Householders with tall or outward-facing windows want the panes washed without leaning out or hiring a cleaner. We need a corded window cleaning robot with a hand-held remote. It clings to an upright pane, wets it, wipes it and finds its own way round within the frame. The user sets it on the glass with one hand and steers it from either side of the pane. A dirty cloth must come off by hand for washing. If the mains fails, the robot must stay on the glass until someone fetches it.

The buyer is a large appliance maker that sells it under its own name and renews the order every year. It wants to be free to move work between shops, so no piece should hang on a single source. It supplies the power adapter and the safety rope.

The robot meets water, dust and damp air, indoors and out.

| Need | Target or limit |
|---|---|
| Volume | 60,000 a year, each with a remote |
| Size on the glass, without lead | at most 330 x 160 x 70 mm |
| Mass, dry, with remote and cells | at most 1.2 kg |
| Water carried | 50 ml |
| Grip on upright glass, tank full, friction 0.3 | at least 1.5 times the weight |
| Top wiping speed of the cloth | at least 0.13 m/s |
| Supply | 24 V DC, 80 W, barrel plug 5.5 x 2.1 mm with lock nut |
| Holding on without mains | 20 minutes |
| Safety rope | up to 4 mm thick; a fall pulls 350 N |
| Pull on the lead | 60 N, IEC 60335-1 |
| Push of the hand on the top | 50 N |
| Remote | two AAA cells |

## Design

## What the pane asks

I plan for 1.03 kg on the glass with a full tank: 10.1 N. At 1.5 times and friction 0.3, the pads must press with 10.1 x 1.5 / 0.3 = 51 N. This force and the wiping speed settle the layout.

## Walking and wiping

| Choice | Option | Verdict |
|---|---|---|
| Travel | Tracks and a dragged cloth, 330 x 160 mm | Wipes only as fast as it travels. At 0.13 m/s it crosses a metre in 8 s and meets the frame at that speed |
| | Two turning pads | **Chosen.** One grips while the body swings round it and the other wipes; then they swap |
| Suction | A fan over each pad | Fills both lobes, which must hold a 61 x 75 mm board and a 57 x 53 mm battery |
| | One fan between the pads | **Chosen.** If one pad loses its seal, both lose vacuum, so a shutter in the duct must throttle the pad that wipes, the one that can run over a gap |
| Reduction, 300:1 | Four spur stages of about 4.2 | Back-drives easily, so it needs a brake |
| | Worm and two spur stages | **Chosen.** Loses about half the power, but hardly back-drives |

The pads are 145 mm across and 150 mm apart, which leaves 5 mm between the cloths and makes 295 x 145 mm. The cloth reaches 13 mm above the glass and the chassis starts at 14. The lobes end at 53. The fan motor reaches 59.3, so the cap over it sets the height at 62.

## Suction from one fan

Vacuum fades across the cloth's sole, so I count an effective diameter of 115 mm: 10,400 mm² a pad. At 2,800 Pa that gives 29 N a pad, 58 N in all, and a grip of 17 N with both pads still.

The 66 mm impeller turns at 24,000 rpm, 83 m/s at its rim. With a pressure coefficient of 0.41 it makes 0.41 x 1.2 x 83² = 3,400 Pa. The motor is rated 0.018 N m at that speed. Pressure and torque both follow speed squared, so 2,800 Pa needs about 0.015.

Air rises through twelve holes in each disc and a port under each output gear, then runs along a duct to the fan. It leaves by slots under the cap and a grille in the lobe without boards. A partition keeps the gears out of this wet stream. Two 1.2 mm holes over each drive let the vacuum draw air over motor and worm.

## Turning a pad against its own grip

A damp pad (friction 0.5, mean radius 59 mm) takes 0.5 x 29 x 0.059 = 0.86 N m to turn. I allow 0.1 for its felt seal, so each disc needs about 1.0 N m.

- **Motor and reducer:** 0.01 N m x 300 x 0.46 = 1.38 N m rated. A 0.6 A limit holds the peak to about 2.1 N m.
- **Speed:** 6,600 / 300 = 22 rpm. The cloth lies flat on the glass out to 66.5 mm, where it wipes at 0.153 m/s.
- **Teeth:** at peak the output gear's 29 mm pitch radius carries 72 N. Over 6.5 mm of module 1, with form factor 0.3, that is 37 MPa in the nylon pinion; at 1.0 N m it is 18. Damp PA6 yields at 40 to 50 MPa, and the peak returns with every stall at the frame, so tooth fatigue has to be worked out and the current limit lowered if it falls short.
- **Bearing:** a sealed 25 x 37 x 7 takes thrust and tilt. Its loads are tens of newtons; the bore is this large to take a hub with three screws. Crush ribs centre it and three washer-head screws clamp it to the chassis.
- **Holding:** the worm's lead angle is 5.7° and its friction angle 4.9°, so only tan 0.8° / tan 5.7°, about 15%, of a load's torque comes back to the motor. The drive bridge shorts the motor, so any slip is a slow creep.

A ball bearing on the worm's tail takes the thrust. The motor's plate floats 0.3 mm, so the motor takes none.

## Rope, lead and hand

The rope loops round a bar in the shell, 6 mm deep. Outside a 6 mm hole the bar would be about 2.8 mm thick, and at 350 N its bending stress would be (350 x 6 / 8) / (6 x 2.8² / 6) = 33 MPa, close to the 40 or so at which ABS yields. That margin of 1.2 is too thin for stopping a fall. A 5 mm hole still passes the 4 mm rope and leaves the bar about 3.8 mm thick: (350 x 5 / 8) / (6 x 3.8² / 6) = 15 MPa, a margin of 2.6. The walls below run down as a tenon behind the chassis rim, which shares the pull.

The lead's inner plug must pass the wall, so its grommet would pull out through the same hole. A screwed fork behind the wall grips the grommet's neck.

A ring under the cap carries the hand's push to the neck, round the fan motor.

## Water ahead of the pads

One tank bridges the air duct and reaches both sides of the waist. An ultrasonic mesh disc at each side is tilted 15°, so its mist meets the glass 25.2 / tan 15° = 94 mm away. Only the leading side sprays.

## Boards, wires and remote

The main board lies over one lobe and the battery over the other; the fan driver has its own board. Both boards must be varnished against damp exhaust, with sockets, switch and pressure sensor masked; the model doesn't ask for it yet. Wires run round the fan, and none crosses a turning joint. The drives' current shows when the robot meets the frame, and a gyroscope gives its angle. One infrared receiver looks out through the top window. Another looks through the pane between the pads, for a user on the far side.

## Materials and making at 60,000 a year

| Pieces | Material | Process and what it asks |
|---|---|---|
| Shell, chassis, gear cover, cap, discs, cloth rings | ABS | Moulded; draft and even walls. The shell needs three slides, the chassis none |
| Tank and lid | ABS | Moulded, then welded |
| Fan housing | PBT-GF30 | Moulded; ribs and a collar stiffen it round the motor |
| Impeller and shroud | PA6-GF30 | Moulded, then welded; the impeller is moulded on a turned brass hub |
| Worm | Brass C360 | Turned; thread and tail in one set-up |
| Worm wheel, output gear | Acetal | Moulded; the wheel's helical teeth are hobbed |
| Reduction gear | PA6 | Moulded |
| Motor plate | Galvanised steel | Stamped |
| Plug, spray seats, lead seals, keypad | Silicone | Pressed |
| Gaskets, felt seals | Foam, felt | Die-cut |
| Receiver window, lenses | PC | Moulded |
| Cloth | Microfibre | Sewn, then pulled over its ring, held by elastic and 48 spikes |

Motors, ball bearings, gear pins, atomisers, battery, connectors and screws are bought.

## Building it up and opening it

Nearly everything goes into the chassis from above: bearings, pins, gears, motors, gasket, cover, tank, fan, boards, battery. The shell follows, with enough slack in the lead to lie beside the chassis while it is plugged in. Six screws from below close it. Felt, discs and cloth rings come last.

For service, the two cloth rings snap off by hand and uncover all six shell screws.

## Check against the brief

| Target | Verdict |
|---|---|
| Size | Met: 295 x 145 x 62 mm, and 321 x 158 x 62.6 with the wider pads and thicker cap asked for below |
| Mass | Met as drawn: 1.05 kg with remote. To be weighed again after the changes: 17 Wh in cells like the present 80 g pack's add 80 x 17 / 7.4 - 80 = 104 g, most of the 150 g left |
| Water | To be tested: the tank holds about 50 ml only when brimful, and a trapped bubble takes from that. The tank must grow by what a filling test finds short |
| Grip | Met at rest: 17 / 10.1 = 1.7. Missed while one pad wipes: the other alone grips with 0.3 x 29 = 8.7 N, 0.86 of the weight. At a damp friction of 0.5 it is 1.4; to be tested. One pad must grip alone, with 11.6 x 1.5 / 0.3 = 58 N if the changes use up the 1.2 kg allowed. Pads of 158 mm, 128 effective, then need 58 / 0.0129 = 4,500 Pa and 49 x (4,500 / 2,800)^1.5 = 100 W, or 110 with their longer rim; the shutter, nearly closed on the wiping pad, brings that down to about half. Pads, fan and disc drives have to be sized anew for this, and a trial must show that the throttled pad still wipes clean and the other bears the sideways pull below |
| Wiping speed | Met: 0.153 m/s at rated torque |
| 24 V, 80 W | Met in steady work as drawn: fan 49, discs 14, charging 4, the rest 3, about 70 W. To be tested with one pad gripping alone, where the fan takes about 55 and the sum is 76. With both discs at their current limit the fan must slow. The socket on the lead takes the plug and its nut |
| 20 minutes without mains | Missed on the estimate: 7.4 Wh / 23 W = 19 minutes |
| Rope, 350 N | 4 mm rope fits; strength to be tested, with the weld line that moulding leaves in the bar |
| Lead, 60 N | To be tested |
| Hand, 50 N | To be tested: the cap may sag 0.5 to 1.2 mm, with 0.9 above the motor. It must first grow upward from 1.8 to 2.4 mm thick, which cuts the sag to at most 1.2 x (1.8 / 2.4)³ = 0.5 |
| Setting on with one hand | To be tried: the hand must span the 96 mm cap and hold 1.03 kg, or up to 1.18 after the changes, until the fan grips. If small hands can't, the cap needs finger hollows |
| Finding its way | Open: the drives' current shows the frame and a gyroscope the angle, but the steering software isn't in the model and has to be proved on panes |
| Water, dust, damp air | Not shown: damp exhaust fills the shell, and the cooling holes draw it over motors and worms. The buyer must name a protection class to test to; if the motors suffer, those holes must take fresh air |
| Steering from both sides | Receivers face both ways; range to be tested |
| Cloth off by hand | Met in layout; snap force to be tested |
| AAA cells | Met: two of 10.5 x 44.5 mm lie side by side in a bay of 22 x 49 |
| No single source | Missed for the fan's driver chip; the fan motor's stepped shaft is also special. A fan board for another maker's chip must be laid out, and a second maker found for the motor |
| 60,000 a year | Not settled: the processes suit it, but cycle times, mould cavities and assembly time have to be worked out, with 120,000 each of worms, hobbed wheels and sewn cloths |

Two weak spots remain. On the battery the fan makes an estimated 1,750 Pa, so the grip is only 1.1 times the weight and falls as the cells empty; the rope is the backstop. The pack needs a step-up converter that holds 58 / 0.0258 = 2,250 Pa under the wider pads to the end. With a tenth each for their rim and the converter's loss, that takes about 23 x (2,250 / 1,750)^1.5 x 1.1 x 1.1 = 41 W, so 20 minutes ask for 14 Wh, or 17 when new if ageing takes a fifth: a bigger, heavier pack, on a connector for 3.5 A instead of 2. None of the changes asked for here is in the model below yet; duct shutter, one-pad grip and pack hold up its release. On dry glass one pad resists 0.3 x 29 x 0.059 = 0.51 N m, while the body held out sideways pulls with 10.1 x 0.075 = 0.76. The wiping pad must carry the rest, or the gripping one once the other is throttled. A damp pad resists 0.86 N m, but it bears the weight at the same time, so this needs a trial on dry and damp panes.

design.py (build123d, millimetres) builds the pieces and their assembly, and ends with product, the parts list, where each made piece names the folder of its shop programs. Its other words: bodies: what moves as one, the first standing still; joins: how the copies of a body hold; joints: a tree, each at 0 in the pose drawn; holds_by: the pair that keeps a setting, or hand, or load; stops: copies that meet at the end of a range; couples: gears, screws, belts and cables; cables: drawn only; order: each copy with the way it comes from, and how far; show: about six seconds of the product at work; stands: false if it is held, hung or bolted down; mounted: what a wall, door or bench holds; beside: lies by the product; in_place: wound, tied or threaded where it sits; yearly: how many are made in a year; spec: the ratings, loads, sizes and flows of such a product; turn: leaves its place by turning; lead: screwed in along its way; drives: what moves each axis; tools: tool points with their payload. Part 1 of 3:

FILE: design.py
"""Twin-disc window cleaning robot with its remote.

Sizes stand in the body's frame: the glass is z = 0, y runs toward the indicators, x to the right.
"""

from functools import cache
from math import acos, atan2, cos, degrees, pi, radians, sin, sqrt, tan

from build123d import *


DRAFT = 1
WALL = 2.2  # shell and chassis rim
THIN = 1.8  # covers and housings
PLAY = 0.15  # between mouldings, a side

# Thread-forming screws 2.9 and 2.2: pilot, clearance hole, boss, room for the head
PILOT, CLEAR, BOSS, HEAD_ROOM = 2.3, 3.2, 5.8, 6.2
SMALL_PILOT, SMALL_CLEAR, SMALL_BOSS, SMALL_HEAD_ROOM = 1.75, 2.5, 4.6, 4.8

# Outline and heights
PAD_D = 145
LOBE_Y = 75
LOBE_R = 68.5
WAIST = 62  # half the width
FLAT_R = 57  # the flat top of a lobe; its flank falls at 45 degrees
BELLY, FLOOR, SEAM, DECK, TOP, NECK_TOP, HEIGHT = 14, 16, 22.5, 38, 53, 56, 62
CEILING = TOP - WALL
SHOULDER_R = 2  # blend of deck and flanks into the side wall
LIP_H, LIP_T = 2, 1  # the chassis's lip inside the shell

# Cap and neck
CAP_R, RIM_W, CAP_GAP = 48, 3.6, 0.3
CAP_NOTCH_Y, CAP_NOTCH_R = 52.6, 13
NECK_INSET, NECK_FLARE = 2.5, 3
NECK_HOLE_R, RIM_FLOOR, CAP_RIB_T = 23.5, 1.5, 1.2
CAP_SCREW_R, CAP_SCREW_Z = 30, 50
VENT_Z, VENT_W, VENT_H, VENT_PITCH = 46, 10.5, 2.4, 13.5
GRILLE_X, GRILLE_W, GRILLE_H, GRILLE_PITCH, GRILLE_SLOTS = -49.5, 13, 2, 4.2, 14  # beside the gear room under the battery

# Controls
BUTTON_Y, BUTTON_D, BUTTON_PROUD = 50.8, 16.2, 1
BUTTON_COLLAR_Z, BUTTON_FLANGE, BUTTON_TRAVEL = 49.2, 1.2, 0.25
BUTTON_FREE = 0.4  # between flange and shell, so that the switch is never held down
WINDOW_Y, WINDOW_L, WINDOW_W, WINDOW_T = 72.4, 43, 20.5, 1.2
WINDOW_LEDGE = 2.5
LENS_Y, LENS_PITCH, LENS_D = 90.8, 11.5, 5
LENSES = [(k * LENS_PITCH, LENS_Y) for k in (-1, 0, 1)]
LENS_HEAD, LENS_STEM, LENS_L = 1.2, 3.2, 9

# Cable end
NOTCH_W, NOTCH_Y, NOTCH_Z = 8.5, -133.5, 34
ROPE_Y, ROPE_D = -137, 5  # a close hole leaves a thick bar outside it
CHUTE_W, CHUTE_BACK, CHUTE_TOP, RAMP_LOW, RAMP_HIGH = 6.6, ROPE_Y + ROPE_D / 2 + 0.2, 28, 19, 27.5  # the rope's way out
TENON_W, TENON_FOOT, TENON_ROOT = CHUTE_W + 2 * WALL, FLOOR + 0.5, SEAM + 0.5  # the chute's walls
LEAD_D, LEAD_Z = 3.2, 45
GROMMET_W, GROMMET_H, GROMMET_CORNER, GROMMET_NECK, COLLAR_L = 6.6, 10.2, 1.5, 4.4, 3  # the lead's plug passes the grommet's hole
FORK_Y, FORK_T, FORK_SQUEEZE = NOTCH_Y + WALL + 0.1, 2, 0.5  # the lead's clamp
FORK_Z, FORK_SCREWS = LEAD_Z - GROMMET_H / 2, [(s * 8.5, FORK_Y + 2.8) for s in (1, -1)]

# Shell screws, from below: x, y, top of the chassis's tower
TOWERS = [*[(x, y, 30.5) for y in (38, -38) for x in (55, -55)], (-17, 131.5, 38), (17, -131.5, 38)]
TOWER_D, TOWER_ROOF = 9.4, 2

# Pads
CLOTH_T, CLOTH_H, HEM_R, HEM_L = 3, 13, 64, 5
RING_R, SOLE_R, SOLE_T = PAD_D / 2 - CLOTH_T, 51, 2
SOLE_TOP = CLOTH_T + SOLE_T
DISC_R, DISC_TOP, DISC_T = 55, 11.2, 2
SNAPS, SNAP_ANGLE, BARB_ANGLE, SNAP_T, BARB = 6, 10, 6, 1.1, 0.55
BARB_Z = DISC_TOP + 0.4  # its crest; it goes on at 30 degrees and comes off at 45
SLOTS, SLOT_FLARE = 60, 2  # in the disc's skirt; their mouths meet in points, so the ring's lugs find one at any angle
LUG_W, LUG_H, LUG_DEPTH = 2.2, 3.5, 1.1
SPIKES, SPIKE_R, SPIKE_H = 48, 62, 0.9
ELASTIC_W, ELASTIC_T = 4, 0.8
INLETS, INLET_R, INLET_D = 12, 25, 9
FELT_R, FELT_W, FELT_T, FELT_SQUEEZE, BEAD_W = 36, 4, 2.5, 0.25, 0.6

# Output bearing 6805-2RS and the hub in it
BEARING_BORE, BEARING_OD, BEARING_W, BEARING_Z = 25, 37, 7, 15.5
BEARING_TOP = BEARING_Z + BEARING_W
INNER_RING_R, OUTER_RING_R = 14.4, 16.8
CLAMP_R, CLAMP_ANGLES = 21.2, (110, 200, 340)
CLAMPS = [Rot(Z=angle) * Pos(CLAMP_R, 0) for angle in CLAMP_ANGLES]
CRUSH, CRUSH_RIBS, CRUSH_D = 0.14, 9, 1.2  # both seats stand this far clear, and their ribs this far proud
HUB_R = BEARING_BORE / 2 - CRUSH
HUB_WALL, HUB_SCREW_R, KEY_W, KEY_H = 2, 8.6, 4, 2.5

# Gear train, greased, 25 x 35/13 x 58/13 = 300 to 1, placed from the disc's axis
PRESSURE_ANGLE, SHIFT, BACKLASH = 20, 0.3, 0.08
FINE, COARSE = 0.8, 1  # modules
WHEEL_TEETH, PINION_TEETH, REDUCTION_TEETH, OUTPUT_TEETH = 25, 13, 35, 58
WORM_D, WORM_L, WORM_START = 8, 13.5, 4.5  # pitch diameter, length of the thread, distance from the motor's face
WORM_BORE_L, WORM_DRILL, SHOULDER_D, SHOULDER_L = 9, 1.85, 4.2, 2
JOURNAL_D, TAIL_RING_D, TAIL_OD, TAIL_W = 3, 4.3, 7, 3  # ball bearing 683 on the worm's tail
CLIP_GROOVE_D, CLIP_OD, CLIP_T, CLIP_PLAY, CLIP_LAND = 1.9, 4.5, 0.5, 0.1, 0.9  # retaining washer DIN 6799
SHOULDER_END = WORM_L + SHOULDER_L
CLIP_AT = SHOULDER_END + TAIL_W
CLIP_END = CLIP_AT + CLIP_T + CLIP_PLAY
WORM_END, TAIL_AT = CLIP_END + CLIP_LAND, WORM_START + SHOULDER_END
CRADLE_W, CRADLE_LIP, CRADLE_BORE, CRADLE_GAP = 6.6, 1.2, 5.6, 1.6
WORM_LEAD, WORM_BACKLASH = pi * FINE, 0.03
LEAD_ANGLE = degrees(atan2(FINE, WORM_D))
GEAR_LOW, GEAR_SPLIT, GEAR_HIGH, END_PLAY = 18.5, 25.7, 32.5, 0.2
WHEEL_W = 6
PIN_D, PIN_L, PIN_Z, PIN_SEAT, GEAR_BORE = 4, 20, 15.3, 4.08, 4.15  # each pin is shut in between blind seats in chassis and cover
MOTOR_X, MOTOR_Y, MOTOR_Z = 42.5, 17, 28.7  # middle of the motor's face
WHEEL_AT = Vector(MOTOR_X - (WORM_D + FINE * WHEEL_TEETH) / 2, 30.5)
FIRST_CENTRES = FINE * (PINION_TEETH + REDUCTION_TEETH) / 2
SECOND_CENTRES = COARSE * (PINION_TEETH + OUTPUT_TEETH) / 2
REDUCTION_AT = (WHEEL_AT.normalized() * SECOND_CENTRES).rotate(
    Axis.Z, degrees(acos((SECOND_CENTRES**2 + WHEEL_AT.length**2 - FIRST_CENTRES**2) / (2 * SECOND_CENTRES * WHEEL_AT.length)))
)
DRIVES = [Pos(0, LOBE_Y), Pos(0, -LOBE_Y) * Rot(Z=180)]

# Drive motor, size 370, and its plate
CAN_D, CAN_L, MOTOR_BOSS_D, MOTOR_SHAFT_D, MOTOR_SHAFT_L, MOTOR_HOLES = 24.4, 30.8, 6.4, 2, 13, 17
TAB_L, TAB_X, KNURL = 3, 8.5, 0.04
PLATE_W, PLATE_T, PLATE_FLOAT = 24, 1.5, 0.3  # the plate floats along the axis, so that the worm's bearing takes the thrust
SADDLE_T = 1.6
SADDLES_Y = (MOTOR_Y - PLATE_FLOAT - SADDLE_T / 2, MOTOR_Y - 23)

# Gear cover: half of its outline from the disc's axis (x, y, corner radius)
COVER_FOOT, COVER_TOP, DUCT_TOP, DUCT_Y = 17, 35.3, 24.3, 42.4
COVER_HALF = [(18, -42, 6), (36, -24, 6), (57.2, -24, 4), (57.2, 23, 8), (51, 38, 5), (45.5, 44.4, 5), (33.5, 53.5, 6), (-11, 52, 14), (-33, 30, 6), (-33, -27, 6), (-18, -42, 6)]
COVER_SCREWS, COVER_POST_Z = [(25, -27), (31.5, 48), (-27.2, 27.6), (-27.2, -24.6)], 24
FLANGE_W, GASKET_T, GASKET_SINK = 1.8, 2, 0.4
SEAL_W, SEAL_H, SEAL_L, SEAL_SQUEEZE, SEAL_PITCH, WIRE_D = 6, 3, 3.6, 0.4, 2, 1.2  # the notch for the motor's leads
SEAL_AT = (MOTOR_X, COVER_HALF[2][1], COVER_FOOT + SEAL_H / 2)
HUMP_R, HUMP_FRONT, WORM_HUMP_R = 15, 24, 7.8
COOLING_D, COOLING_GAP = 1.2, 2.5  # holes for the drives' cooling air, and its way out under the partition
COOLING_HOLES = [(MOTOR_X, sum(SADDLES_Y) / 2), (MOTOR_X, MOTOR_Y + WORM_START + WORM_L / 3)]
STEP_Y = DUCT_Y + THIN - LOBE_Y  # inner face of the wall between gear room and duct
HOOD_W, HOOD_BACK, SILL_L = 31, -14.3, 9  # the air's port in the chassis, under the output gear
CHIMNEY_R, CHIMNEY_TOP, CHIMNEY_SCREW_R = 13, 32.3, 10.4
PORT_AT, PORT_D = (-8, 108), 5.2  # vacuum tap under the pressure sensor
HOSE_OD, HOSE_ID, HOSE_L = 8, 5, 5.6

# Fan
FAN_Z, FAN_BASE_T = 33.3, 1.6
FAN_GASKET_ID, FAN_GASKET_OD, FAN_GASKET_T = 25.6, 32, 1.5
FAN_R, FAN_TOP = 38.3, 46.3
FAN_SCREWS = [(x, y) for x in (17.5, -17.5) for y in (38, -38)]
OUTLET_W, OUTLET_TOP = 32, 42
IMPELLER_R, EYE_R, BLADES, BLADE_T, IMPELLER_T = 33, 14.6, 9, 1.3, 1.2
IMPELLER_LOW, IMPELLER_HIGH, SHROUD_RISE, HUB_DISH = 35.5, 43.8, 2.8, 2
BLADE_SINK = 0.3
FAN_MOTOR_D, FAN_MOTOR_H, FAN_BOLT_R, FAN_BOSS_D, FAN_FOOT_H = 40, 13, 8, 8, 3.8
FAN_SHAFT_D, FAN_SHAFT_L, FAN_JOURNAL_D, FAN_MAGNET_D, FAN_MAGNET_H = 3, 10, 4, 19, 6
COLLAR_H, COLLAR_GRIP, FAN_RIBS, FAN_RIB_T = 5.5, 0.06, 6, 1.3
INSERT_D, INSERT_L, INSERT_GROOVE_D, INSERT_GROOVE_W, INSERT_WALL = 6, 7.5, 5, 2, 1.5

# Tank, 50 ml, and spray heads
TANK_X, TANK_Y, TANK_RIM, TANK_WALL, TANK_CORNER = 50.5, 30.5, 31.5, 1.5, 3
TUNNEL_X, TUNNEL_Z, SLEEVE_R = 22, 24.6, 16.5
TANK_SCREWS, EAR_T = [(38, 34.3), (-38, -34.3)], 1.8
SPRAY_Y, SPRAY_Z, SPRAY_TILT = 6, 25.2, 15  # the mist meets the glass about 95 from the atomiser
SEAT_D, SEAT_L, SEAT_FITTED, SPIGOT_D = 18, 8, 7, 8
SEAT_PEG_AT, SEAT_PEG_D, SEAT_PEG_L = (4.4, 4.4), 1.6, 1.6  # clocks the seat
ATOMISER_D, ATOMISER_T, ATOMISER_AT, WICK_D = 16, 0.7, 3.3, 5
GUARD_T, GUARD_POST_L, GUARD_SCREW_Y, SNOUT_W, SNOUT_H, SNOUT_DROP = 1.6, 5.6, 13, 14, 10.4, 2
HEAD_X = TANK_X - 0.2
FILLER_Y, FILLER_Z, FILLER_W, FILLER_H, FILLER_X = -19, 27, 17, 8.6, 61
PLUG_HEAD, PLUG_STEM, FLAP_W, FLAP_L = 1.4, 5, 9, 11  # the flap's length is from the plug's middle
SCOOP_W, SCOOP_X = 14, 57.2  # room for a finger behind the flap

# Boards and battery
BOARD_T = 1.6
MAIN_Z = 40
MAIN_OUTLINE = [(-36, 44), (25, 44), (25, 119), (-22, 119), (-36, 105)]
MAIN_SCREWS = [(-17, 48.5), (13, 47.5), (-18, 113), (20, 114)]
# JST ZH, PH and XH, Molex Micro-Fit: pitch, width beyond the outer poles, height, depth of the socket, the plug's grip
ZH, PH, XH, MICRO_FIT = (1.5, 2.25, 3.7, 5, 2), (2, 1.95, 4.8, 6, 2), (2.5, 2.45, 5.8, 7, 2), (3, 3.3, 4.4, 9.9, 5)
SOCKET_WALL, SOCKET_FLOOR = 0.6, 1.5
MAIN_SOCKETS = {  # middle of the mouth, the way it faces, poles, series
    "motor A": (25, 70, 1, 2, PH),
    "motor B": (-36, 51, -1, 2, PH),
    "spray right": (25, 60, 1, 2, PH),
    "spray left": (-36, 97, -1, 2, PH),
    "battery": (-36, 60.5, -1, 3, PH),
    "supply": (-36, 71, -1, 2, MICRO_FIT),
    "fan": (-36, 84, -1, 4, XH),
    "receiver": (25, 50.5, 1, 3, ZH),
}
SWITCH_W, SWITCH_BODY_H, SWITCH_H, SWITCH_KNOB = 6, 3.5, 5, 3.5
FAN_BOARD_AT, FAN_BOARD_Z, FAN_BOARD_W, FAN_BOARD_L = (-48.5, 73), 21, 24, 50
FAN_BOARD_SCREWS = [(7.5, 21), (7.5, -21)]
FAN_SOCKETS = {"fan in": (-4, 17.5, 4), "phases": (-4, -19, 3)}  # middle, poles
PACK_AT, PACK_W, PACK_L, PACK_H = (2, -73), 57, 53, 14.5
FOAM_W, FOAM_L, FOAM_CORNER, FOAM_T = 40, 30, 3, 1.5
RECEIVER_AT, RECEIVER_W, RECEIVER_L, RECEIVER_T, RECEIVER_LENS = (55.2, -19), 5, 7, 3, 4  # looks through the pane, between the pads

# Remote, in its own frame
REMOTE_L, REMOTE_W, REMOTE_HEAD_W, REMOTE_FOOT_W, REMOTE_BULGE, REMOTE_WIDEST = 151, 43.4, 35.6, 32.6, 3.4, 10
REMOTE_H, REMOTE_SEAM, REMOTE_DRAFT = 18, 11.5, 2
FACET = [(21, -26), (12.5, -72)]  # where the bevel of the grip leaves the face
KEYS = [(0, 57.2, 17.6, 8.2, 3.4), *[(x, y, 12.2, 8.2, 3.4) for y in (43, -7.4) for x in (-8.8, 8.8)]]  # x, y, width, height, corner
ROCKER_Y, ROCKER_W, ROCKER_CORNER, OK_W, OK_CORNER, OK_GAP = 19.6, 30.6, 9, 14.2, 4.5, 1
ARROW_R = 11.5
KEY_PROUD, MAT_T, KEY_WEB, WEB_SPAN = 1.2, 1.2, 0.55, 1.1
KEY_STROKE, PILL_D, PILL_T = 0.8, 4, 0.5
MAT_Y, MAT_W, MAT_L = 25, 34.4, 77
REMOTE_BOARD_T = 1.2
MAT_Z = REMOTE_H - THIN - MAT_T
REMOTE_BOARD_Z = MAT_Z - REMOTE_BOARD_T
REMOTE_POSTS = [(0, 49), (0, -7.4)]
REMOTE_SCREWS = [(10, 67.5), (-10, 67.5), (0, -68.5)]
CELL_D, CELL_L, CELL_X, CELL_Z = 10.3, 44.3, 5.4, 6.8  # AAA
BAY_Y, BAY_W, BAY_L, BAY_TOP, BAY_WALL = -24.5, 22, 49, 12.2, 1.3
DOOR_W, DOOR_L, DOOR_T, TONGUE_W, TONGUE_L = 25, 61, 1.4, 12, 1.8
LATCH_W, LATCH_T, LATCH_H, LATCH_GAP, LATCH_BITE, NAIL_W = 16, 1.1, 9, 2, 0.6, 10.6
LATCH_Y = DOOR_L / 2 + LATCH_GAP + LATCH_T  # outer face of its free leg
CONTACT_T, CONTACT_W, STUD_H, TAG_W, TAG_HOLE, CONTACT_BARB = 0.4, 9, 0.6, 1.2, 1.4, 0.5
TAGS = [(x, BAY_Y + BAY_L / 2 - CONTACT_T / 2) for x in (CELL_X, -CELL_X)]
LAMP_D, LAMP_Y, LAMP_LEG, LAMP_PITCH = 3, 70, 8, 2.54

ON_GLASS = Pos(0, 0, 230) * Rot(X=90)
REMOTE_AT = Pos(197, -116, 66)


def polygon(points, plane=Plane.XY):
    """A face through points (a, b), or (a, b, radius) where the corner is round."""
    with BuildSketch(plane) as face:
        with BuildLine():
            Polyline(*[p[:2] for p in points], close=True)
        make_face()
        for a, b, radius in (p for p in points if len(p) == 3):
            fillet(face.vertices().sort_by_distance((a, b, 0))[0], radius)
    return face.sketch


def profile(*points):
    """The half section (r, z) of a round piece."""
    return polygon(points, Plane.XZ)


def rounded(width, height, corner=0, at=(0, 0)):
    with BuildSketch() as face:
        with Locations(at):
            RectangleRounded(width, height, corner) if corner else Rectangle(width, height)
    return face.sketch


def drafted(outline, root, tip, angle=DRAFT):
    """A prism that has the outline at height root and narrows toward height tip."""
    with BuildPart() as prism:
        extrude(outline, abs(tip - root), dir=(0, 0, 1), taper=angle)
    return Pos(Z=root) * (prism.part if tip > root else prism.part.mirror(Plane.XY))


def lean(height, angle=DRAFT):
    return abs(height) * tan(radians(angle))


def post(d, root, tip, mode=Mode.ADD, angle=DRAFT):
    """A boss, or a cored hole, of diameter d at its tip."""
    wide = d / 2 + lean(tip - root, angle)
    with Locations((0, 0, (root + tip) / 2)):
        Cone(*((wide, d / 2) if tip > root else (d / 2, wide)), abs(tip - root), mode=mode)


def rod(d, start, end, mode=Mode.ADD):
    with Locations((0, 0, (start + end) / 2)):
        Cylinder(d / 2, abs(end - start), mode=mode)


def bore(d, mouth, end, lead_in=0):
    """A straight hole, with a chamfer at its mouth."""
    rod(d, mouth, end, Mode.SUBTRACT)
    if lead_in:
        post(d, mouth, mouth + (lead_in if end > mouth else -lead_in), Mode.SUBTRACT, 45)


def pilot(d, mouth, end):
    """The cored hole of a thread-forming screw: d halfway down, with a lead-in."""
    step = lean(end - mouth, 0.6)
    post(d - step, mouth, end, Mode.SUBTRACT, 0.6)
    post(d + step - 0.1, mouth, mouth + (0.3 if end > mouth else -0.3), Mode.SUBTRACT, 45)


def crush_ribs(radius, root, tip):
    """Ribs with their middles on the radius, each with a lead-in at its tip."""
    neck = tip + (0.8 if root > tip else -0.8)
    with PolarLocations(radius, CRUSH_RIBS, 20):
        rod(CRUSH_D, root, neck)
        post(CRUSH_D - 2 * lean(0.8, 25), neck, tip, angle=25)


def slab(width, length, start, end, mode=Mode.ADD):
    with Locations((0, 0, (start + end) / 2)):
        Box(width, length, abs(end - start), mode=mode)


def sector(start, angle, *points):
    """The section (r, z) swept about z from one angle through another."""
    with BuildPart() as swept:
        revolve(Rot(Z=start) * profile(*points), Axis.Z, angle)
    return swept.part


def on_both(*points):
    """The same places in both drives."""
    return [drive * Pos(*p) for drive in DRIVES for p in points]


# Shell, cap and controls


def waisted(inset=0):
    """The figure-eight outline: two lobes and the hollow arcs between them."""
    hollow = (LOBE_Y**2 + WAIST**2 - LOBE_R**2) / (2 * (LOBE_R - WAIST))
    share = (LOBE_R - inset) / (LOBE_R + hollow)
    x, y = (WAIST + hollow) * share, LOBE_Y * (1 - share)
    with BuildSketch() as outline:
        with BuildLine():
            for s in (1, -1):
                ThreePointArc((s * x, s * y), (0, s * (LOBE_Y + LOBE_R - inset)), (-s * x, s * y))
                ThreePointArc((-s * x, s * y), (-s * (WAIST - inset), 0), (-s * x, -s * y))
        make_face()
    return outline.sketch


@cache
def shell_form(inset=0):
    """The shell as a solid: deck, neck and two lobes, trimmed by the side wall."""
    deck, top, neck, far = DECK - inset, TOP - inset, CAP_R - NECK_INSET - inset, 2 * LOBE_Y + 10
    flat, drop = FLAT_R - inset * (sqrt(2) - 1), TOP - DECK + 1
    with BuildPart() as form:
        revolve(profile((0, 0), (far, 0), (far, deck), (neck + lean(NECK_TOP - DECK), deck, NECK_FLARE + inset), (neck, NECK_TOP - inset), (0, NECK_TOP - inset)), Axis.Z)
        with Locations((0, CAP_NOTCH_Y)):
            post(2 * (CAP_NOTCH_R + 1.5 + inset), NECK_TOP + 1, top - 1, Mode.SUBTRACT, 2)
        lobe = sector(90, 360, (0, top - drop), (flat + drop, top - drop), (flat, top, 0.8), (0, top))
        add([Pos(0, LOBE_Y) * Rot(Z=180) * lobe, Pos(0, -LOBE_Y) * lobe])
        add(drafted(waisted(inset), SEAM - inset, NECK_TOP + 1), mode=Mode.INTERSECT)
        if not inset:
            side_wall = [face for face in form.faces() if face.bounding_box().min.Z < SEAM + 1]
            fillet([edge for face in side_wall for edge in face.edges() if edge.bounding_box().min.Z > DECK - 1], SHOULDER_R)
    return form.part


def cable_notch(grow=0):
    """The pocket at the cable end."""
    return drafted(rounded(NOTCH_W + 2 * grow, 20, 0.6 + grow, (0, NOTCH_Y - 10 + grow)), TOP + 1, NOTCH_Z - grow)


def rope_chute(foot=SEAM - 1):
    """The room under the notch, open toward the end: the rope loops round the bar between the two."""
    grow = lean(SEAM - 1 - foot)
    return drafted(rounded(CHUTE_W + 2 * grow, 20, at=(0, CHUTE_BACK - 10 + grow)), foot, CHUTE_TOP)


def chute_block(foot):
    return drafted(rounded(TENON_W, 20, at=(0, CHUTE_BACK - 10 + THIN)), NOTCH_Z - 1, foot)


def rope_tenon():
    """The chute's walls run on down round the ramp and behind the chassis's rim, which take the rope's pull off the end wall."""
    face, wall, top = LOBE_R - WALL - PLAY, LOBE_R - LIP_T / 2, SEAM + LIP_H + 1
    section = [(0, TENON_FOOT), (face - 1, TENON_FOOT), (face - 0.15, TENON_FOOT + 1.5), (face, TENON_ROOT, 0.8), (wall, TENON_ROOT), (wall, top), (0, top)]
    return chute_block(TENON_FOOT) & (Pos(0, -LOBE_Y) * sector(180, 180, *section))


def grommet_outline(grow=0):
    return rounded(GROMMET_W + 2 * grow, GROMMET_H + 2 * grow, GROMMET_CORNER + grow)


GROMMET_PLACE = Pos(0, NOTCH_Y, LEAD_Z) * Rot(X=90)


def lead_hole(outward=1):
    with BuildPart() as hole:
        extrude(Pos(Z=outward) * grommet_outline(), -outward - WALL - 0.3)
    return GROMMET_PLACE * hole.part


def exhaust_slots(side):
    with BuildPart() as slots:
        with BuildSketch(Plane.YZ.offset(side * (CAP_R - 12))):
            with Locations((0, VENT_Z)), GridLocations(VENT_PITCH, 0, 3, 1):
                SlotOverall(VENT_W, VENT_H)
        extrude(amount=side * 12)
    return slots.part


def side_gaps():
    """Where the spray heads and the filler pass the side wall: x, y, width, lower and upper edge."""
    heads = [(x, SPRAY_Y, SNOUT_W, SPRAY_Z - SNOUT_DROP - SNOUT_H / 2, SPRAY_Z - SNOUT_DROP + SNOUT_H / 2) for x in (WAIST, -WAIST)]
    return [*heads, (-WAIST, FILLER_Y, FILLER_W, SEAM, FILLER_Z + FILLER_H / 2)]


@cache
def make_top_shell():
    with BuildPart() as room:
        add(shell_form(WALL))
        add(drafted(waisted(WALL - LIP_T - PLAY), SEAM - 1, SEAM + LIP_H + PLAY))
        add(cable_notch(WALL), mode=Mode.SUBTRACT)
        add(chute_block(SEAM + LIP_H + PLAY), mode=Mode.SUBTRACT)
        with Locations(*FORK_SCREWS):
            post(SMALL_BOSS, TOP, FORK_Z, Mode.SUBTRACT, 0.6)
        for x, y, z in TOWERS:
            with Locations((x, y)):
                post(BOSS, TOP, z, Mode.SUBTRACT, 0.6)
        with PolarLocations(CAP_SCREW_R, 3, -90):
            post(HEAD_ROOM + 2 * THIN, NECK_TOP, CAP_SCREW_Z, Mode.SUBTRACT)
        with Locations(*LENSES):
            post(LENS_D + 1.4, TOP, TOP - LENS_L + 2, Mode.SUBTRACT)
        with Locations((0, BUTTON_Y)):
            post(BUTTON_D + 3.6, TOP, BUTTON_COLLAR_Z + BUTTON_FREE, Mode.SUBTRACT)
        add(drafted(rounded(WINDOW_L + 3, WINDOW_W + 3, WINDOW_W / 2, (0, WINDOW_Y)), TOP, CEILING - 0.8), mode=Mode.SUBTRACT)
    with BuildPart() as shell:
        add(shell_form())
        add(room.part, mode=Mode.SUBTRACT)
        add(rope_tenon())
        add(cable_notch(), mode=Mode.SUBTRACT)
        with Locations((0, ROPE_Y)):
            post(ROPE_D, NOTCH_Z, CHUTE_TOP, Mode.SUBTRACT, 0.6)
            post(ROPE_D, NOTCH_Z, NOTCH_Z - 0.7, Mode.SUBTRACT, 45)
        add([rope_chute(TENON_FOOT), lead_hole(), exhaust_slots(1), exhaust_slots(-1)], mode=Mode.SUBTRACT)
        for x, y, width, _, top in side_gaps():
            add(drafted(rounded(8, width + 4 * PLAY, at=(x, y)), SEAM - 1, top + PLAY), mode=Mode.SUBTRACT)
        # seats of the controls
        with BuildSketch(Plane.XY.offset(TOP)):
            with Locations((0, WINDOW_Y)):
                SlotOverall(WINDOW_L + 2 * PLAY, WINDOW_W + 2 * PLAY)
        extrude(amount=-WINDOW_T, mode=Mode.SUBTRACT)
        with BuildSketch(Plane.XY.offset(TOP)):
            with Locations((0, WINDOW_Y)):
                SlotOverall(WINDOW_L - 2 * WINDOW_LEDGE, WINDOW_W - 2 * WINDOW_LEDGE)
        extrude(amount=-2 * WALL, mode=Mode.SUBTRACT)
        with Locations(*LENSES):
            bore(LENS_D + 2 * PLAY, TOP, TOP - LENS_HEAD)
            bore(LENS_STEM, TOP - LENS_HEAD, TOP - LENS_L, 0.3)
        with Locations((0, BUTTON_Y)):
            post(BUTTON_D + 2 * PLAY, BUTTON_COLLAR_Z - 0.5, TOP + 0.5, Mode.SUBTRACT, 0.6)
        # the cap's seat and the screw holes
        bore(2 * NECK_HOLE_R, NECK_TOP, NECK_TOP - WALL - 1, 0.4)
        with PolarLocations(CAP_SCREW_R, 3, -90):
            post(HEAD_ROOM, NECK_TOP, CAP_SCREW_Z + 2, Mode.SUBTRACT, 2)
            bore(CLEAR, NECK_TOP, CAP_SCREW_Z)
        for x, y, z in TOWERS:
            with Locations((x, y)):
                pilot(PILOT, z, z + 9.5)
        with Locations(*FORK_SCREWS):
            pilot(SMALL_PILOT, FORK_Z, FORK_Z + 7)
    return shell.part


@cache
def make_lead_clamp():
    """Its fork squeezes the grommet's neck behind the wall and takes the pull of the lead."""
    foot, slot, top = FORK_Z - FORK_T, GROMMET_NECK - FORK_SQUEEZE, LEAD_Z + GROMMET_NECK
    with BuildPart() as clamp:
        extrude(Pos(Z=foot) * rounded(2 * FORK_SCREWS[0][0] + 5.6, 5.6, 1.5, (0, FORK_SCREWS[0][1])), FORK_T)
        add(drafted(rounded(GROMMET_W + 4.6, FORK_T, at=(0, FORK_Y + FORK_T / 2)), FORK_Z, top, 0.6))
        with BuildSketch(Plane.XZ.offset(-FORK_Y)):
            with Locations((0, LEAD_Z)):
                Circle(slot / 2)
            add(polygon([(slot / 2, LEAD_Z), (slot / 2 + 0.1, top - 1.2), (slot / 2 + 0.9, top), (-slot / 2 - 0.9, top), (-slot / 2 - 0.1, top - 1.2), (-slot / 2, LEAD_Z)]))
        extrude(amount=-FORK_T, mode=Mode.SUBTRACT)
        with Locations(*FORK_SCREWS):
            bore(SMALL_CLEAR, foot, FORK_Z)
    return clamp.part


def cap_outline(inset=0):
    """A circle with a notch for the finger on the button."""
    with BuildSketch() as outline:
        Circle(CAP_R - inset)
        with Locations((0, CAP_NOTCH_Y)):
            Circle(CAP_NOTCH_R + inset, mode=Mode.SUBTRACT)
        fillet([v for v in outline.vertices() if v.Y > CAP_R / 2], 1.5 if inset < 1 else 0.8)
    return outline.sketch


@cache
def make_cap_rim():
    floor, ledge = NECK_TOP + RIM_FLOOR, HEIGHT - THIN
    with BuildPart() as rim:
        add(drafted(cap_outline(), NECK_TOP, HEIGHT, 1.5))
        fillet(rim.edges().group_by(Axis.Z)[-1], 0.8)
        add(drafted(cap_outline(RIM_W), HEIGHT, floor), mode=Mode.SUBTRACT)
        # ribs under the cap and the pilot in the neck
        with PolarLocations(CAP_R - RIM_W - 1.5, 6):
            slab(5, 1.2, floor, ledge)
        rod(2 * (NECK_HOLE_R - PLAY), NECK_TOP - 1.5, NECK_TOP)
        bore(2 * (NECK_HOLE_R - PLAY - RIM_FLOOR), floor, NECK_TOP - 1.5)
        with PolarLocations(CAP_SCREW_R, 3, -90):
            bore(HEAD_ROOM + 0.2, floor, NECK_TOP)
    return rim.part


@cache
def make_cap():
    under = HEIGHT - THIN
    with BuildPart() as cap:
        add(drafted(cap_outline(RIM_W + CAP_GAP), under, HEIGHT))
        chamfer(cap.edges().group_by(Axis.Z)[-1], 0.3)
        with PolarLocations(CAP_SCREW_R, 3, -90):
            post(BOSS, under, CAP_SCREW_Z + 2, angle=0.6)
            pilot(PILOT, CAP_SCREW_Z + 2, under + 0.2)
        # this ring stands on the rim's floor and takes the hand's push round the fan motor
        r, floor = NECK_HOLE_R, NECK_TOP + RIM_FLOOR
        add(sector(0, 360, (r, under), (r + CAP_RIB_T + 0.1, under), (r + CAP_RIB_T + 0.05, floor), (r + 0.05, floor)))
    return cap.part


@cache
def make_receiver_window():
    """Its face is z = 0."""
    with BuildPart() as window:
        with BuildSketch():
            SlotOverall(WINDOW_L, WINDOW_W)
        extrude(amount=-WINDOW_T)
        with BuildSketch(Plane.XY.offset(-WINDOW_T)):  # locating rib
            inset = 2 * (WINDOW_LEDGE + PLAY)
            SlotOverall(WINDOW_L - inset, WINDOW_W - inset)
            SlotOverall(WINDOW_L - inset - 2 * WINDOW_T, WINDOW_W - inset - 2 * WINDOW_T, mode=Mode.SUBTRACT)
        extrude(amount=-1.5)
    return window.part


@cache
def make_indicator_lens():
    """A light pipe; the rim of its dome is z = 0."""
    head, stem = LENS_D / 2, LENS_STEM / 2 - 0.05
    with BuildPart() as lens:
        with BuildSketch(Plane.XZ):
            with BuildLine():
                Polyline((head, 0), (head, -LENS_HEAD), (stem, -LENS_HEAD), (stem, -LENS_HEAD - 3), (stem - 0.2, -LENS_L), (0, -LENS_L), (0, 0.5))
                TangentArc((0, 0.5), (head, 0), tangent=(1, 0))
            make_face()
        revolve(axis=Axis.Z)
    return lens.part


@cache
def make_power_button():
    r, top, flange = BUTTON_D / 2, TOP + BUTTON_PROUD, BUTTON_COLLAR_Z - BUTTON_FLANGE
    with BuildPart() as button:
        revolve(profile((0, top), (r - 0.06, top, 0.6), (r, BUTTON_COLLAR_Z), (r + BUTTON_FLANGE, BUTTON_COLLAR_Z), (r + BUTTON_FLANGE, flange), (r - 1.3, flange), (r - 1.4, top - 1.5), (0, top - 1.5)), Axis.Z)
        post(2.6, top - 1.5, MAIN_Z + BOARD_T + SWITCH_H)  # stem on the switch
    return button.part


# Chassis and gear cover; only the chassis's rim shows


def cover_outline(grow=0):
    """The gear room of both drives and the duct between them."""
    half = [(x, y + LOBE_Y, r) for x, y, r in COVER_HALF]
    with BuildSketch() as outline:
        add(polygon(half + [(-x, -y, r) for x, y, r in half]))
        if grow:
            offset(amount=grow)
    return outline.sketch


def gasket_outline(grow=0):
    with BuildSketch() as strip:
        add(cover_outline(FLANGE_W + grow))
        add(cover_outline(-THIN - grow), mode=Mode.SUBTRACT)
    return strip.sketch


MOTOR_PLACE = Location(Plane((MOTOR_X, MOTOR_Y, MOTOR_Z), x_dir=(0, 0, 1), z_dir=(0, 1, 0)))


def saddles(root, tip):
    """Two ribs that cradle the motor's can, from below or from above."""
    with BuildPart() as ribs:
        for y in SADDLES_Y:
            add(drafted(rounded(CAN_D - 4, SADDLE_T, at=(MOTOR_X, y)), root, tip, 0.6))
        with Locations(MOTOR_PLACE):
            rod(CAN_D, -CAN_L, 1, Mode.SUBTRACT)
    return ribs.part


def cradle(root, tip):
    """One half of the seat of the worm's bearing, with a lip at each end for its thrust."""
    with BuildPart() as seat:
        add(drafted(rounded(CRADLE_W, TAIL_W + 2 * CRADLE_LIP + 0.3, at=(MOTOR_X, MOTOR_Y + TAIL_AT + TAIL_W / 2)), root, tip, 0.6))
        fillet(seat.edges().group_by(Axis.Z)[1], 1.2)
        with Locations(MOTOR_PLACE):
            rod(TAIL_OD, TAIL_AT - 0.03, TAIL_AT + TAIL_W + 0.03, Mode.SUBTRACT)
            rod(CRADLE_BORE, TAIL_AT - 2 * CRADLE_LIP, TAIL_AT + TAIL_W + 2 * CRADLE_LIP, Mode.SUBTRACT)
    return seat.part


def air_hood():
    """Under each output gear the air comes up through the floor, and this hood turns it into the duct."""
    front, back = STEP_Y + PLAY, HOOD_BACK + THIN
    with BuildPart() as hood:
        add(drafted(rounded(HOOD_W + 2 * THIN, back - front, at=(0, (back + front) / 2)), FLOOR - 1, DUCT_TOP))
        rod(BEARING_OD + 1.2, FLOOR - 1, DUCT_TOP, Mode.SUBTRACT)
        for s in (1, -1):  # sills under the cover's partition
            add(drafted(rounded(SILL_L, THIN + 0.5, at=(s * (HOOD_W + SILL_L) / 2, front + 0.2 - THIN / 2)), FLOOR - 1, COVER_FOOT - PLAY))
    return hood.part


def air_port():
    front = STEP_Y - PLAY
    with BuildPart() as port:
        add(drafted(rounded(HOOD_W, HOOD_BACK - front, at=(0, (HOOD_BACK + front) / 2)), BELLY, DUCT_TOP - THIN))
        post(BEARING_OD + 2 * THIN, DUCT_TOP, BELLY, Mode.SUBTRACT, 0.6)
    return port.part


def rope_ramp(inset=0):
    """Turns the rope's end outward, well above the cloth."""
    back, end = CHUTE_BACK - PLAY, -LOBE_Y - LOBE_R
    with BuildPart() as ramp:
        add(drafted(rounded(CHUTE_W - 2 * PLAY - 2 * inset, back - end - 4 * inset, at=(0, (back + end) / 2 + inset)), BELLY if inset else FLOOR - 1, RAMP_HIGH + 1))
        split(bisect_by=Plane((0, end, RAMP_LOW), z_dir=(0, RAMP_LOW - RAMP_HIGH, back - end)).offset(-inset), keep=Keep.BOTTOM)
    return ramp.part


def rim_notch():
    """The rim is cut down to the foot of the rope's ramp."""
    return drafted(rounded(CHUTE_W, 8, at=(0, -LOBE_Y - LOBE_R)), SEAM + LIP_H, RAMP_LOW)


def finger_scoop(grow=0):
    return drafted(rounded(12, SCOOP_W + 2 * grow, 2 + grow, (-SCOOP_X - 6 + grow, FILLER_Y)), FLOOR - 1 if grow else BELLY, SEAM)


@cache
def tray_form(inset=0):
    with BuildPart() as form:
        add(drafted(waisted(inset), SEAM, BELLY + inset * (FLOOR - BELLY) / WALL, 2))
        fillet(form.edges().group_by(Axis.Z)[0], 3 - inset)
    return form.part


@cache
def make_chassis():
    root = FLOOR - 1
    with BuildPart() as chassis:
        add(tray_form())
        add(drafted(waisted(WALL - LIP_T), SEAM, SEAM + LIP_H))
        add(tray_form(WALL), mode=Mode.SUBTRACT)
        extrude(Pos(Z=SEAM) * waisted(WALL), LIP_H, mode=Mode.SUBTRACT)
        for x, y, width, low, _ in side_gaps():
            add(drafted(rounded(9, width + 3 * PLAY, at=(x, y)), SEAM + LIP_H, max(low - PLAY, FLOOR) if low < SEAM else SEAM), mode=Mode.SUBTRACT)
        with Locations((0, SPRAY_Y)), GridLocations(2 * WAIST, 2 * GUARD_SCREW_Y, 2, 2):  # a driver reaches the guards' screws
            slab(9, 5, SEAM, SEAM + LIP_H, Mode.SUBTRACT)
        extrude(Pos(Z=FLOOR) * gasket_outline(PLAY), -GASKET_SINK, mode=Mode.SUBTRACT)
        # most of the exhaust leaves here, in the lobe that has no boards
        with BuildSketch(Plane.XY.offset(BELLY)):
            with Locations(DRIVES[1] * Pos(GRILLE_X, 0)), GridLocations(0, GRILLE_PITCH, 1, GRILLE_SLOTS):
                SlotOverall(GRILLE_W, GRILLE_H)
        extrude(amount=FLOOR - BELLY, mode=Mode.SUBTRACT)
        # bearing seats, with the groove for the felt under them
        with Locations(*DRIVES):
            post(BEARING_OD + 2 * THIN - 0.2, root, BEARING_TOP, angle=0.6)
            add(air_hood())
            add(air_port(), mode=Mode.SUBTRACT)
            with Locations(*CLAMPS):
                post(BOSS, root, BEARING_TOP)
                pilot(PILOT, BEARING_TOP, root + 0.2)
            post(BEARING_OD + 2 * CRUSH, BEARING_TOP, BEARING_Z, Mode.SUBTRACT, 0.55)
            post(BEARING_OD + 2 * CRUSH, BEARING_TOP, BEARING_TOP - 0.4, Mode.SUBTRACT, 45)
            crush_ribs((BEARING_OD + CRUSH_D) / 2 - CRUSH, BEARING_Z, BEARING_TOP - 0.5)
            bore(2 * OUTER_RING_R, BEARING_Z, BELLY)
            for r in (FELT_R - PLAY - 1.2, FELT_R + FELT_W + PLAY):
                add(sector(0, 360, (r, BELLY), (r + 1.2, BELLY), (r + 1.2, BELLY - 1), (r, BELLY - 1)))
        # gear pins and motor cradles
        with Locations(*on_both(WHEEL_AT, REDUCTION_AT)):
            post(PIN_D + 3.4, root, GEAR_LOW - END_PLAY)
            bore(PIN_SEAT, GEAR_LOW - END_PLAY, PIN_Z, 0.3)
        with Locations(*DRIVES):
            add([saddles(root, MOTOR_Z - 5.5), cradle(root, MOTOR_Z - CRADLE_GAP)])
            with Locations((MOTOR_X, MOTOR_Y + TAIL_AT + TAIL_W / 2)):  # cored from above, through the seat
                post(2, MOTOR_Z, FLOOR, Mode.SUBTRACT, 0.6)
            for x in (MOTOR_X - 8, MOTOR_X + 8):  # the motor plate drops in behind these
                add(drafted(rounded(SADDLE_T, 4, at=(x, MOTOR_Y + PLATE_T + PLATE_FLOAT + 2)), root, MOTOR_Z - 7, 0.6))
        # posts for cover, tank and fan board
        with Locations(*on_both(*COVER_SCREWS)):
            post(BOSS, root, COVER_POST_Z, angle=0.6)
            pilot(PILOT, COVER_POST_Z, root + 0.5)
        with Locations(*TANK_SCREWS):
            post(BOSS, root, TANK_RIM - EAR_T, angle=0.6)
            pilot(PILOT, TANK_RIM - EAR_T, FLOOR + 1)
        with Locations(FAN_BOARD_AT):
            with Locations(*FAN_BOARD_SCREWS):
                post(SMALL_BOSS, root, FAN_BOARD_Z)
                pilot(SMALL_PILOT, FAN_BOARD_Z, root + 0.3)
            add(drafted(rounded(1.4, FAN_BOARD_L / 2, at=(1.5 - FAN_BOARD_W / 2, 0)), root, FAN_BOARD_Z))
        # towers of the shell screws
        for x, y, z in TOWERS:
            with Locations((x, y)):
                post(TOWER_D, root, z, angle=0.6)
                post(HEAD_ROOM, BELLY, z - TOWER_ROOF, Mode.SUBTRACT, 0.6)
                bore(CLEAR, z, z - TOWER_ROOF)
        # the rope's ramp, the scoop under the fill plug and the pocket of the second receiver
        add(rim_notch(), mode=Mode.SUBTRACT)
        with Locations((0, -LOBE_Y - LOBE_R)):  # the lip makes way for the shell's tenon
            slab(TENON_W + 2 * PLAY, 8, SEAM, SEAM + LIP_H, Mode.SUBTRACT)
        add([rope_ramp() & (tray_form(PLAY) + rope_chute()), finger_scoop(THIN) & tray_form(WALL / 2)])
        add([rope_ramp(1.5), finger_scoop()], mode=Mode.SUBTRACT)
        with Locations(RECEIVER_AT):
            add(drafted(rounded(RECEIVER_W + 2.8, RECEIVER_L + 2.8, 1), root, FLOOR + 2))
            add(drafted(rounded(RECEIVER_W + 2 * PLAY, RECEIVER_L + 2 * PLAY), FLOOR + 2, FLOOR), mode=Mode.SUBTRACT)
            post(RECEIVER_LENS + 2 * PLAY, BELLY, FLOOR, Mode.SUBTRACT, 25)
    return chassis.part


@cache
def cover_form(inset=0):
    """The gear cover as a solid: low over the duct, high over the gears, with a hump for each motor."""
    hump, nose, front = HUMP_R - inset, WORM_HUMP_R - inset, HUMP_FRONT - MOTOR_Y - inset
    end = WORM_START + WORM_L + THIN + 0.5 - inset
    with BuildPart() as humps:
        add(MOTOR_PLACE * sector(180, 360, (0, -2 * CAN_L), (hump, -2 * CAN_L), (hump, front - 1, 3 - inset), (nose, front), (nose, end, 2 - inset), (0, end + 0.8)))
        split(bisect_by=Plane.XY.offset(COVER_TOP - 4))
    with BuildPart() as form:
        slab(200, 300, 0, DUCT_TOP - inset)
        with Locations(*DRIVES):
            add(drafted(rounded(150, 120, at=(0, 60 + DUCT_Y + inset - LOBE_Y)), DUCT_TOP - 3, COVER_TOP - inset))
            add(humps.part)
        add(drafted(cover_outline(-inset), COVER_FOOT - inset, TOP), mode=Mode.INTERSECT)
    return form.part


@cache
def make_gear_cover():
    under = COVER_TOP - THIN
    with BuildPart() as room:
        add(cover_form(THIN))
        with Locations(*on_both(*COVER_SCREWS)):
            post(HEAD_ROOM + 3.2, COVER_TOP, COVER_POST_Z, Mode.SUBTRACT)
        with Locations(*on_both(WHEEL_AT, REDUCTION_AT)):
            post(PIN_D + 3.4, COVER_TOP, GEAR_HIGH + END_PLAY, Mode.SUBTRACT)
        with Locations(*DRIVES):
            add([saddles(MOTOR_Z + HUMP_R, MOTOR_Z + 8), cradle(MOTOR_Z + WORM_HUMP_R, MOTOR_Z + CRADLE_GAP)], mode=Mode.SUBTRACT)
            for s, gap in ((1, COOLING_GAP), (-1, 0)):  # with the chassis's hood, this partition keeps the gears and the motor out of the wet air stream
                add(drafted(rounded(20, THIN, at=(s * (HOOD_W / 2 + 10), STEP_Y - THIN / 2)), DUCT_TOP, COVER_FOOT + gap, 0.6), mode=Mode.SUBTRACT)
    with BuildPart() as cover:
        add(cover_form())
        extrude(Pos(Z=COVER_FOOT) * cover_outline(FLANGE_W), THIN)
        with Locations(*on_both(SEAL_AT[:2])):  # hood over the lead seal
            add(drafted(rounded(SEAL_W + 2 * THIN + 0.2, SEAL_L), COVER_FOOT + 1, COVER_FOOT + SEAL_H + THIN))
        post(2 * (CHIMNEY_R + 2), DUCT_TOP - 1, CHIMNEY_TOP)
        with Locations(*on_both(WHEEL_AT, REDUCTION_AT)):
            post(PIN_D + 3, COVER_TOP - 1, PIN_Z + PIN_L + 1.5)
        with Locations(*FAN_SCREWS):
            post(BOSS, DUCT_TOP - 1, FAN_Z, angle=0.6)
            pilot(PILOT, FAN_Z, DUCT_TOP)
        with Locations(*MAIN_SCREWS):
            post(SMALL_BOSS, COVER_TOP - 1, MAIN_Z)
            pilot(SMALL_PILOT, MAIN_Z, under + 1)
        for name in ("battery", "fan"):  # ribs under the sockets
            x, y = MAIN_SOCKETS[name][:2]
            add(drafted(rounded(1.4, 14, at=(x + 4.5, y)), COVER_TOP - 1, MAIN_Z))
        with Locations(PORT_AT):
            post(PORT_D, COVER_TOP - 1, COVER_TOP + 2.5)
        with Locations(PACK_AT):  # fence round the battery
            for s in (1, -1):
                add(drafted(rounded(THIN, 30, at=(s * (PACK_W / 2 + 1.1), 0)), COVER_TOP - 1, COVER_TOP + 6))
                add(drafted(rounded(24, THIN, at=(0, s * (PACK_L / 2 + 1.1))), COVER_TOP - 1, COVER_TOP + 4))
        add(room.part, mode=Mode.SUBTRACT)
        post(2 * CHIMNEY_R, DUCT_TOP - THIN - 1, CHIMNEY_TOP, Mode.SUBTRACT)
        with PolarLocations(CHIMNEY_SCREW_R, 3, 90):  # these hold the fan base down on its gasket
            add(drafted(rounded(SMALL_BOSS + 1.6, SMALL_BOSS, 1.5, (0.8, 0)), CHIMNEY_TOP, FAN_Z - 7))
            post(SMALL_BOSS - 0.1, CHIMNEY_TOP, FAN_Z)
            pilot(SMALL_PILOT, FAN_Z, FAN_Z - 5.7)
        with Locations(PORT_AT):
            bore(2, COVER_TOP + 2.5, under)
        with Locations(*on_both(*COOLING_HOLES)):  # the vacuum draws a jet of the shell's air onto each motor and each worm
            bore(COOLING_D, MOTOR_Z + HUMP_R, MOTOR_Z)
        with Locations(*on_both(*COVER_SCREWS)):
            post(HEAD_ROOM, COVER_TOP, COVER_POST_Z + THIN, Mode.SUBTRACT)
            bore(CLEAR, COVER_TOP, COVER_POST_Z)
        with Locations(*on_both(WHEEL_AT, REDUCTION_AT)):
            bore(PIN_SEAT, GEAR_HIGH + END_PLAY, PIN_Z + PIN_L + 0.3, 0.3)
        with Locations(*on_both(SEAL_AT[:2])):
            slab(SEAL_W, 8, COVER_FOOT, COVER_FOOT + SEAL_H, Mode.SUBTRACT)
    return cover.part


@cache
def make_cover_gasket():
    with BuildPart() as gasket:
        extrude(gasket_outline(), GASKET_T)
    return gasket.part

@cache
def make_lead_seal():
    """The motor's leads run along z; it is squeezed between the cover's notch and the gasket."""
    with BuildPart() as seal:
        extrude(rounded(SEAL_W + 2 * SEAL_SQUEEZE, SEAL_H + SEAL_SQUEEZE, 0.2, (0, SEAL_SQUEEZE / 2)), SEAL_L / 2, both=True)
        with GridLocations(SEAL_PITCH, 0, 2, 1):
            bore(WIRE_D, -SEAL_L, SEAL_L)
    return seal.part


# Disc drives


def gear_outline(module, teeth, shift=0):
    """Involute teeth, the first one on +x."""
    pitch, pressure = module * teeth / 2, radians(PRESSURE_ANGLE)
    base, tip, root = pitch * cos(pressure), pitch + module * (1 + shift), pitch - module * (1.25 - shift)
    start = max(base, root)

    def at(r, tooth, side):
        slope = acos(min(base / r, 1))
        half = (pi / 2 + 2 * shift * tan(pressure) - BACKLASH / module) / teeth + tan(pressure) - pressure - tan(slope) + slope
        angle = 2 * pi * tooth / teeth + side * half
        return r * cos(angle), r * sin(angle)

    with BuildSketch() as outline:
        with BuildLine():
            for k in range(teeth):
                for side in (-1, 1):
                    ThreePointArc(at(start, k, side), at(0.6 * start + 0.4 * tip, k, side), at(tip, k, side))
                    if start > root:
                        Line(at(root, k, side), at(start, k, side))
                RadiusArc(at(tip, k, -1), at(tip, k, 1), -tip)
                RadiusArc(at(root, k, 1), at(root, k + 1, -1), -root)
        make_face()
    return outline.sketch


def toothed(module, teeth, shift, start, end):
    extrude(Pos(Z=start) * gear_outline(module, teeth, shift), end - start, dir=(0, 0, 1))


def recess(inner, outer, mouth, end):
    """A ring-shaped pocket that keeps a gear's walls even."""
    step = lean(end - mouth, 2)
    add(sector(0, 360, (inner, mouth), (outer, mouth), (outer - step, end), (inner + step, end)), mode=Mode.SUBTRACT)


def running_bore():
    """Cored from both ends, so that it bears in the middle."""
    for mouth in (GEAR_LOW, GEAR_HIGH):
        post(GEAR_BORE, mouth, (GEAR_LOW + GEAR_HIGH) / 2, Mode.SUBTRACT, 0.6)
        post(GEAR_BORE, mouth, mouth + (0.4 if mouth == GEAR_LOW else -0.4), Mode.SUBTRACT, 45)


@cache
def make_worm():
    """One right-hand start; the middle of its groove passes +x at z = 0. Its tail runs in a ball bearing."""
    tip, root = WORM_D / 2 + FINE, WORM_D / 2 - 1.25 * FINE
    half = lambda r: (WORM_LEAD / 2 + WORM_BACKLASH) / 2 + (r - WORM_D / 2) * tan(radians(PRESSURE_ANGLE))
    with BuildPart() as groove:
        with BuildLine() as path:
            Helix(WORM_LEAD, WORM_LEAD, WORM_D / 2)
        sweep(profile((root, -half(root)), (tip + 0.2, -half(tip + 0.2)), (tip + 0.2, half(tip + 0.2)), (root, half(root))), path.line, is_frenet=True)
    with BuildPart() as worm:
        with Locations(Rot(Z=45)):
            rod(2 * tip, 0, WORM_L)
        chamfer(worm.edges().filter_by(GeomType.CIRCLE), 0.5)
        for turn in range(-1, int(WORM_L / WORM_LEAD) + 1):
            add(Pos(Z=turn * WORM_LEAD) * groove.part, mode=Mode.SUBTRACT, clean=False)
        r, neck = JOURNAL_D / 2, CLIP_GROOVE_D / 2
        revolve(profile(
            (0, WORM_L), (SHOULDER_D / 2, WORM_L), (SHOULDER_D / 2, SHOULDER_END), (r, SHOULDER_END), (r, CLIP_AT), (neck, CLIP_AT),
            (neck, CLIP_END), (r, CLIP_END), (r, WORM_END - 0.3), (r - 0.3, WORM_END), (0, WORM_END),
        ), Axis.Z)
        bore(MOTOR_SHAFT_D, 0, WORM_BORE_L, 0.3)
        bore(WORM_DRILL, WORM_BORE_L, WORM_BORE_L + 0.6)
        with Locations((0, 0, WORM_BORE_L + 0.6)):  # the drill's point
            Cone(WORM_DRILL / 2, 0, lean(WORM_DRILL / 2, 31), align=(Align.CENTER, Align.CENTER, Align.MIN), mode=Mode.SUBTRACT)
    return worm.part


@cache
def make_worm_wheel(hobbed=True):
    """Helical wheel over its pinion; as moulded, the wheel is a plain rim."""
    pitch, top = FINE * WHEEL_TEETH / 2, GEAR_SPLIT + WHEEL_W
    twist = degrees(WHEEL_W * tan(radians(LEAD_ANGLE)) / pitch)
    with BuildPart() as wheel:
        if hobbed:
            first = (Pos(Z=GEAR_SPLIT) * Rot(Z=-twist / 2) * gear_outline(FINE, WHEEL_TEETH)).face()
            add(Solid.extrude_linear_with_rotation(first, (0, 0, GEAR_SPLIT), (0, 0, WHEEL_W), twist))
        else:
            post(2 * (pitch + FINE) - 0.06, top, GEAR_SPLIT, angle=0.6)
        toothed(FINE, PINION_TEETH, SHIFT, GEAR_LOW, GEAR_SPLIT)
        rod(PIN_D + 3.4, top, GEAR_HIGH)
        recess(PIN_D / 2 + 1.7, pitch - 2.6, top, GEAR_SPLIT + 2)
        running_bore()
    return wheel.part


@cache
def make_reduction_gear():
    top = GEAR_SPLIT - 0.7
    with BuildPart() as gear:
        toothed(FINE, REDUCTION_TEETH, -SHIFT, GEAR_LOW + 0.3, top)
        toothed(COARSE, PINION_TEETH, SHIFT, top, GEAR_HIGH)
        rod(PIN_D + 3.4, GEAR_LOW, GEAR_LOW + 0.3)
        recess(PIN_D / 2 + 1.7, FINE * REDUCTION_TEETH / 2 - 3.2, GEAR_LOW + 0.3, top - 2)
        running_bore()
    return gear.part


@cache
def make_output_gear():
    """The disc shuts its hollow hub."""
    hub, low, rim = HUB_R, GEAR_SPLIT + 0.3, COARSE * OUTPUT_TEETH / 2 - 4
    with BuildPart() as gear:
        toothed(COARSE, OUTPUT_TEETH, -SHIFT, low, GEAR_HIGH)
        post(2 * rim, GEAR_HIGH, low + 2, Mode.SUBTRACT, 2)
        revolve(profile((0, DISC_TOP), (hub - 0.5, DISC_TOP), (hub - 0.11, DISC_TOP + 0.5), (hub, BEARING_TOP), (INNER_RING_R - 0.2, BEARING_TOP), (INNER_RING_R - 0.1, low), (0, low)), Axis.Z)
        crush_ribs((BEARING_BORE - CRUSH_D) / 2 + CRUSH, BEARING_TOP, BEARING_Z + 0.3)
        post(2 * (hub - HUB_WALL), low + 2, DISC_TOP, Mode.SUBTRACT, 0.6)
        with PolarLocations(HUB_SCREW_R, 3):
            post(BOSS, DISC_TOP, DISC_TOP + 10, angle=0.6)
            pilot(PILOT, DISC_TOP, DISC_TOP + 10)
        with PolarLocations(hub - 1, 3, 60):
            add(drafted(rounded(5, KEY_W + 0.2), DISC_TOP, DISC_TOP + KEY_H + 0.2), mode=Mode.SUBTRACT)
    return gear.part


@cache
def make_motor_plate():
    """The motor's axis is z; the foot that stands on the chassis lies toward -x."""
    foot = MOTOR_Z - FLOOR
    with BuildPart() as plate:
        extrude(polygon(motor_plate_outline(foot)), PLATE_T)
        bore(MOTOR_BOSS_D + 0.1, 0, PLATE_T)
        with GridLocations(MOTOR_HOLES, 0, 2, 1):
            bore(CLEAR, 0, PLATE_T)
    return plate.part


def motor_plate_outline(foot=MOTOR_Z - FLOOR):
    half = PLATE_W / 2
    return [(-foot, -half, 1), (half + 0.5, -half, half - 0.5), (half + 0.5, half, half - 0.5), (-foot, half, 1)]


@cache
def make_drive_motor():
    """Its face is z = 0; M3 holes on x, terminals on y."""
    with BuildPart() as motor:
        rod(CAN_D, 2 - CAN_L, 0)
        fillet(motor.edges().group_by(Axis.Z)[-1], 0.8)
        rod(CAN_D - 0.8, -CAN_L, 2 - CAN_L)
        rod(MOTOR_BOSS_D, -CAN_L - 1.5, 1.7)
        with GridLocations(0, 2 * TAB_X, 1, 2):
            slab(2.4, 0.5, -CAN_L - TAB_L, -CAN_L)
        bore(MOTOR_SHAFT_D + 0.05, 1.7, -CAN_L - 1.5)
        with GridLocations(MOTOR_HOLES, 0, 2, 1):
            bore(3, 0, -4)
    return motor.part


@cache
def make_drive_motor_shaft():
    with BuildPart() as shaft:
        rod(MOTOR_SHAFT_D, -CAN_L - 1.5, MOTOR_SHAFT_L)  # the press bears on its rear end
        chamfer(shaft.edges().group_by(Axis.Z)[-1], 0.2)
        rod(MOTOR_SHAFT_D + KNURL, WORM_START + 0.5, MOTOR_SHAFT_L - 2)  # the crests of a straight knurl
    return shaft.part


def plain_ring(inner, outer, height, edge=0):
    with BuildPart() as ring:
        rod(outer, 0, height)
        if inner:
            bore(inner, 0, height)
        if edge:
            chamfer(ring.edges().filter_by(GeomType.CIRCLE), edge)
    return ring.part


@cache
def make_bearing_inner_ring():
    return plain_ring(BEARING_BORE, 2 * INNER_RING_R, BEARING_W)


@cache
def make_bearing_outer_ring():
    """With its balls and seals."""
    seal, outer, top = INNER_RING_R + 0.04, BEARING_OD / 2, BEARING_W
    with BuildPart() as ring:
        revolve(profile((seal, 0.3), (OUTER_RING_R, 0.3), (OUTER_RING_R, 0), (outer, 0, 0.3), (outer, top, 0.3), (OUTER_RING_R, top), (OUTER_RING_R, top - 0.3), (seal, top - 0.3)), Axis.Z)
    return ring.part
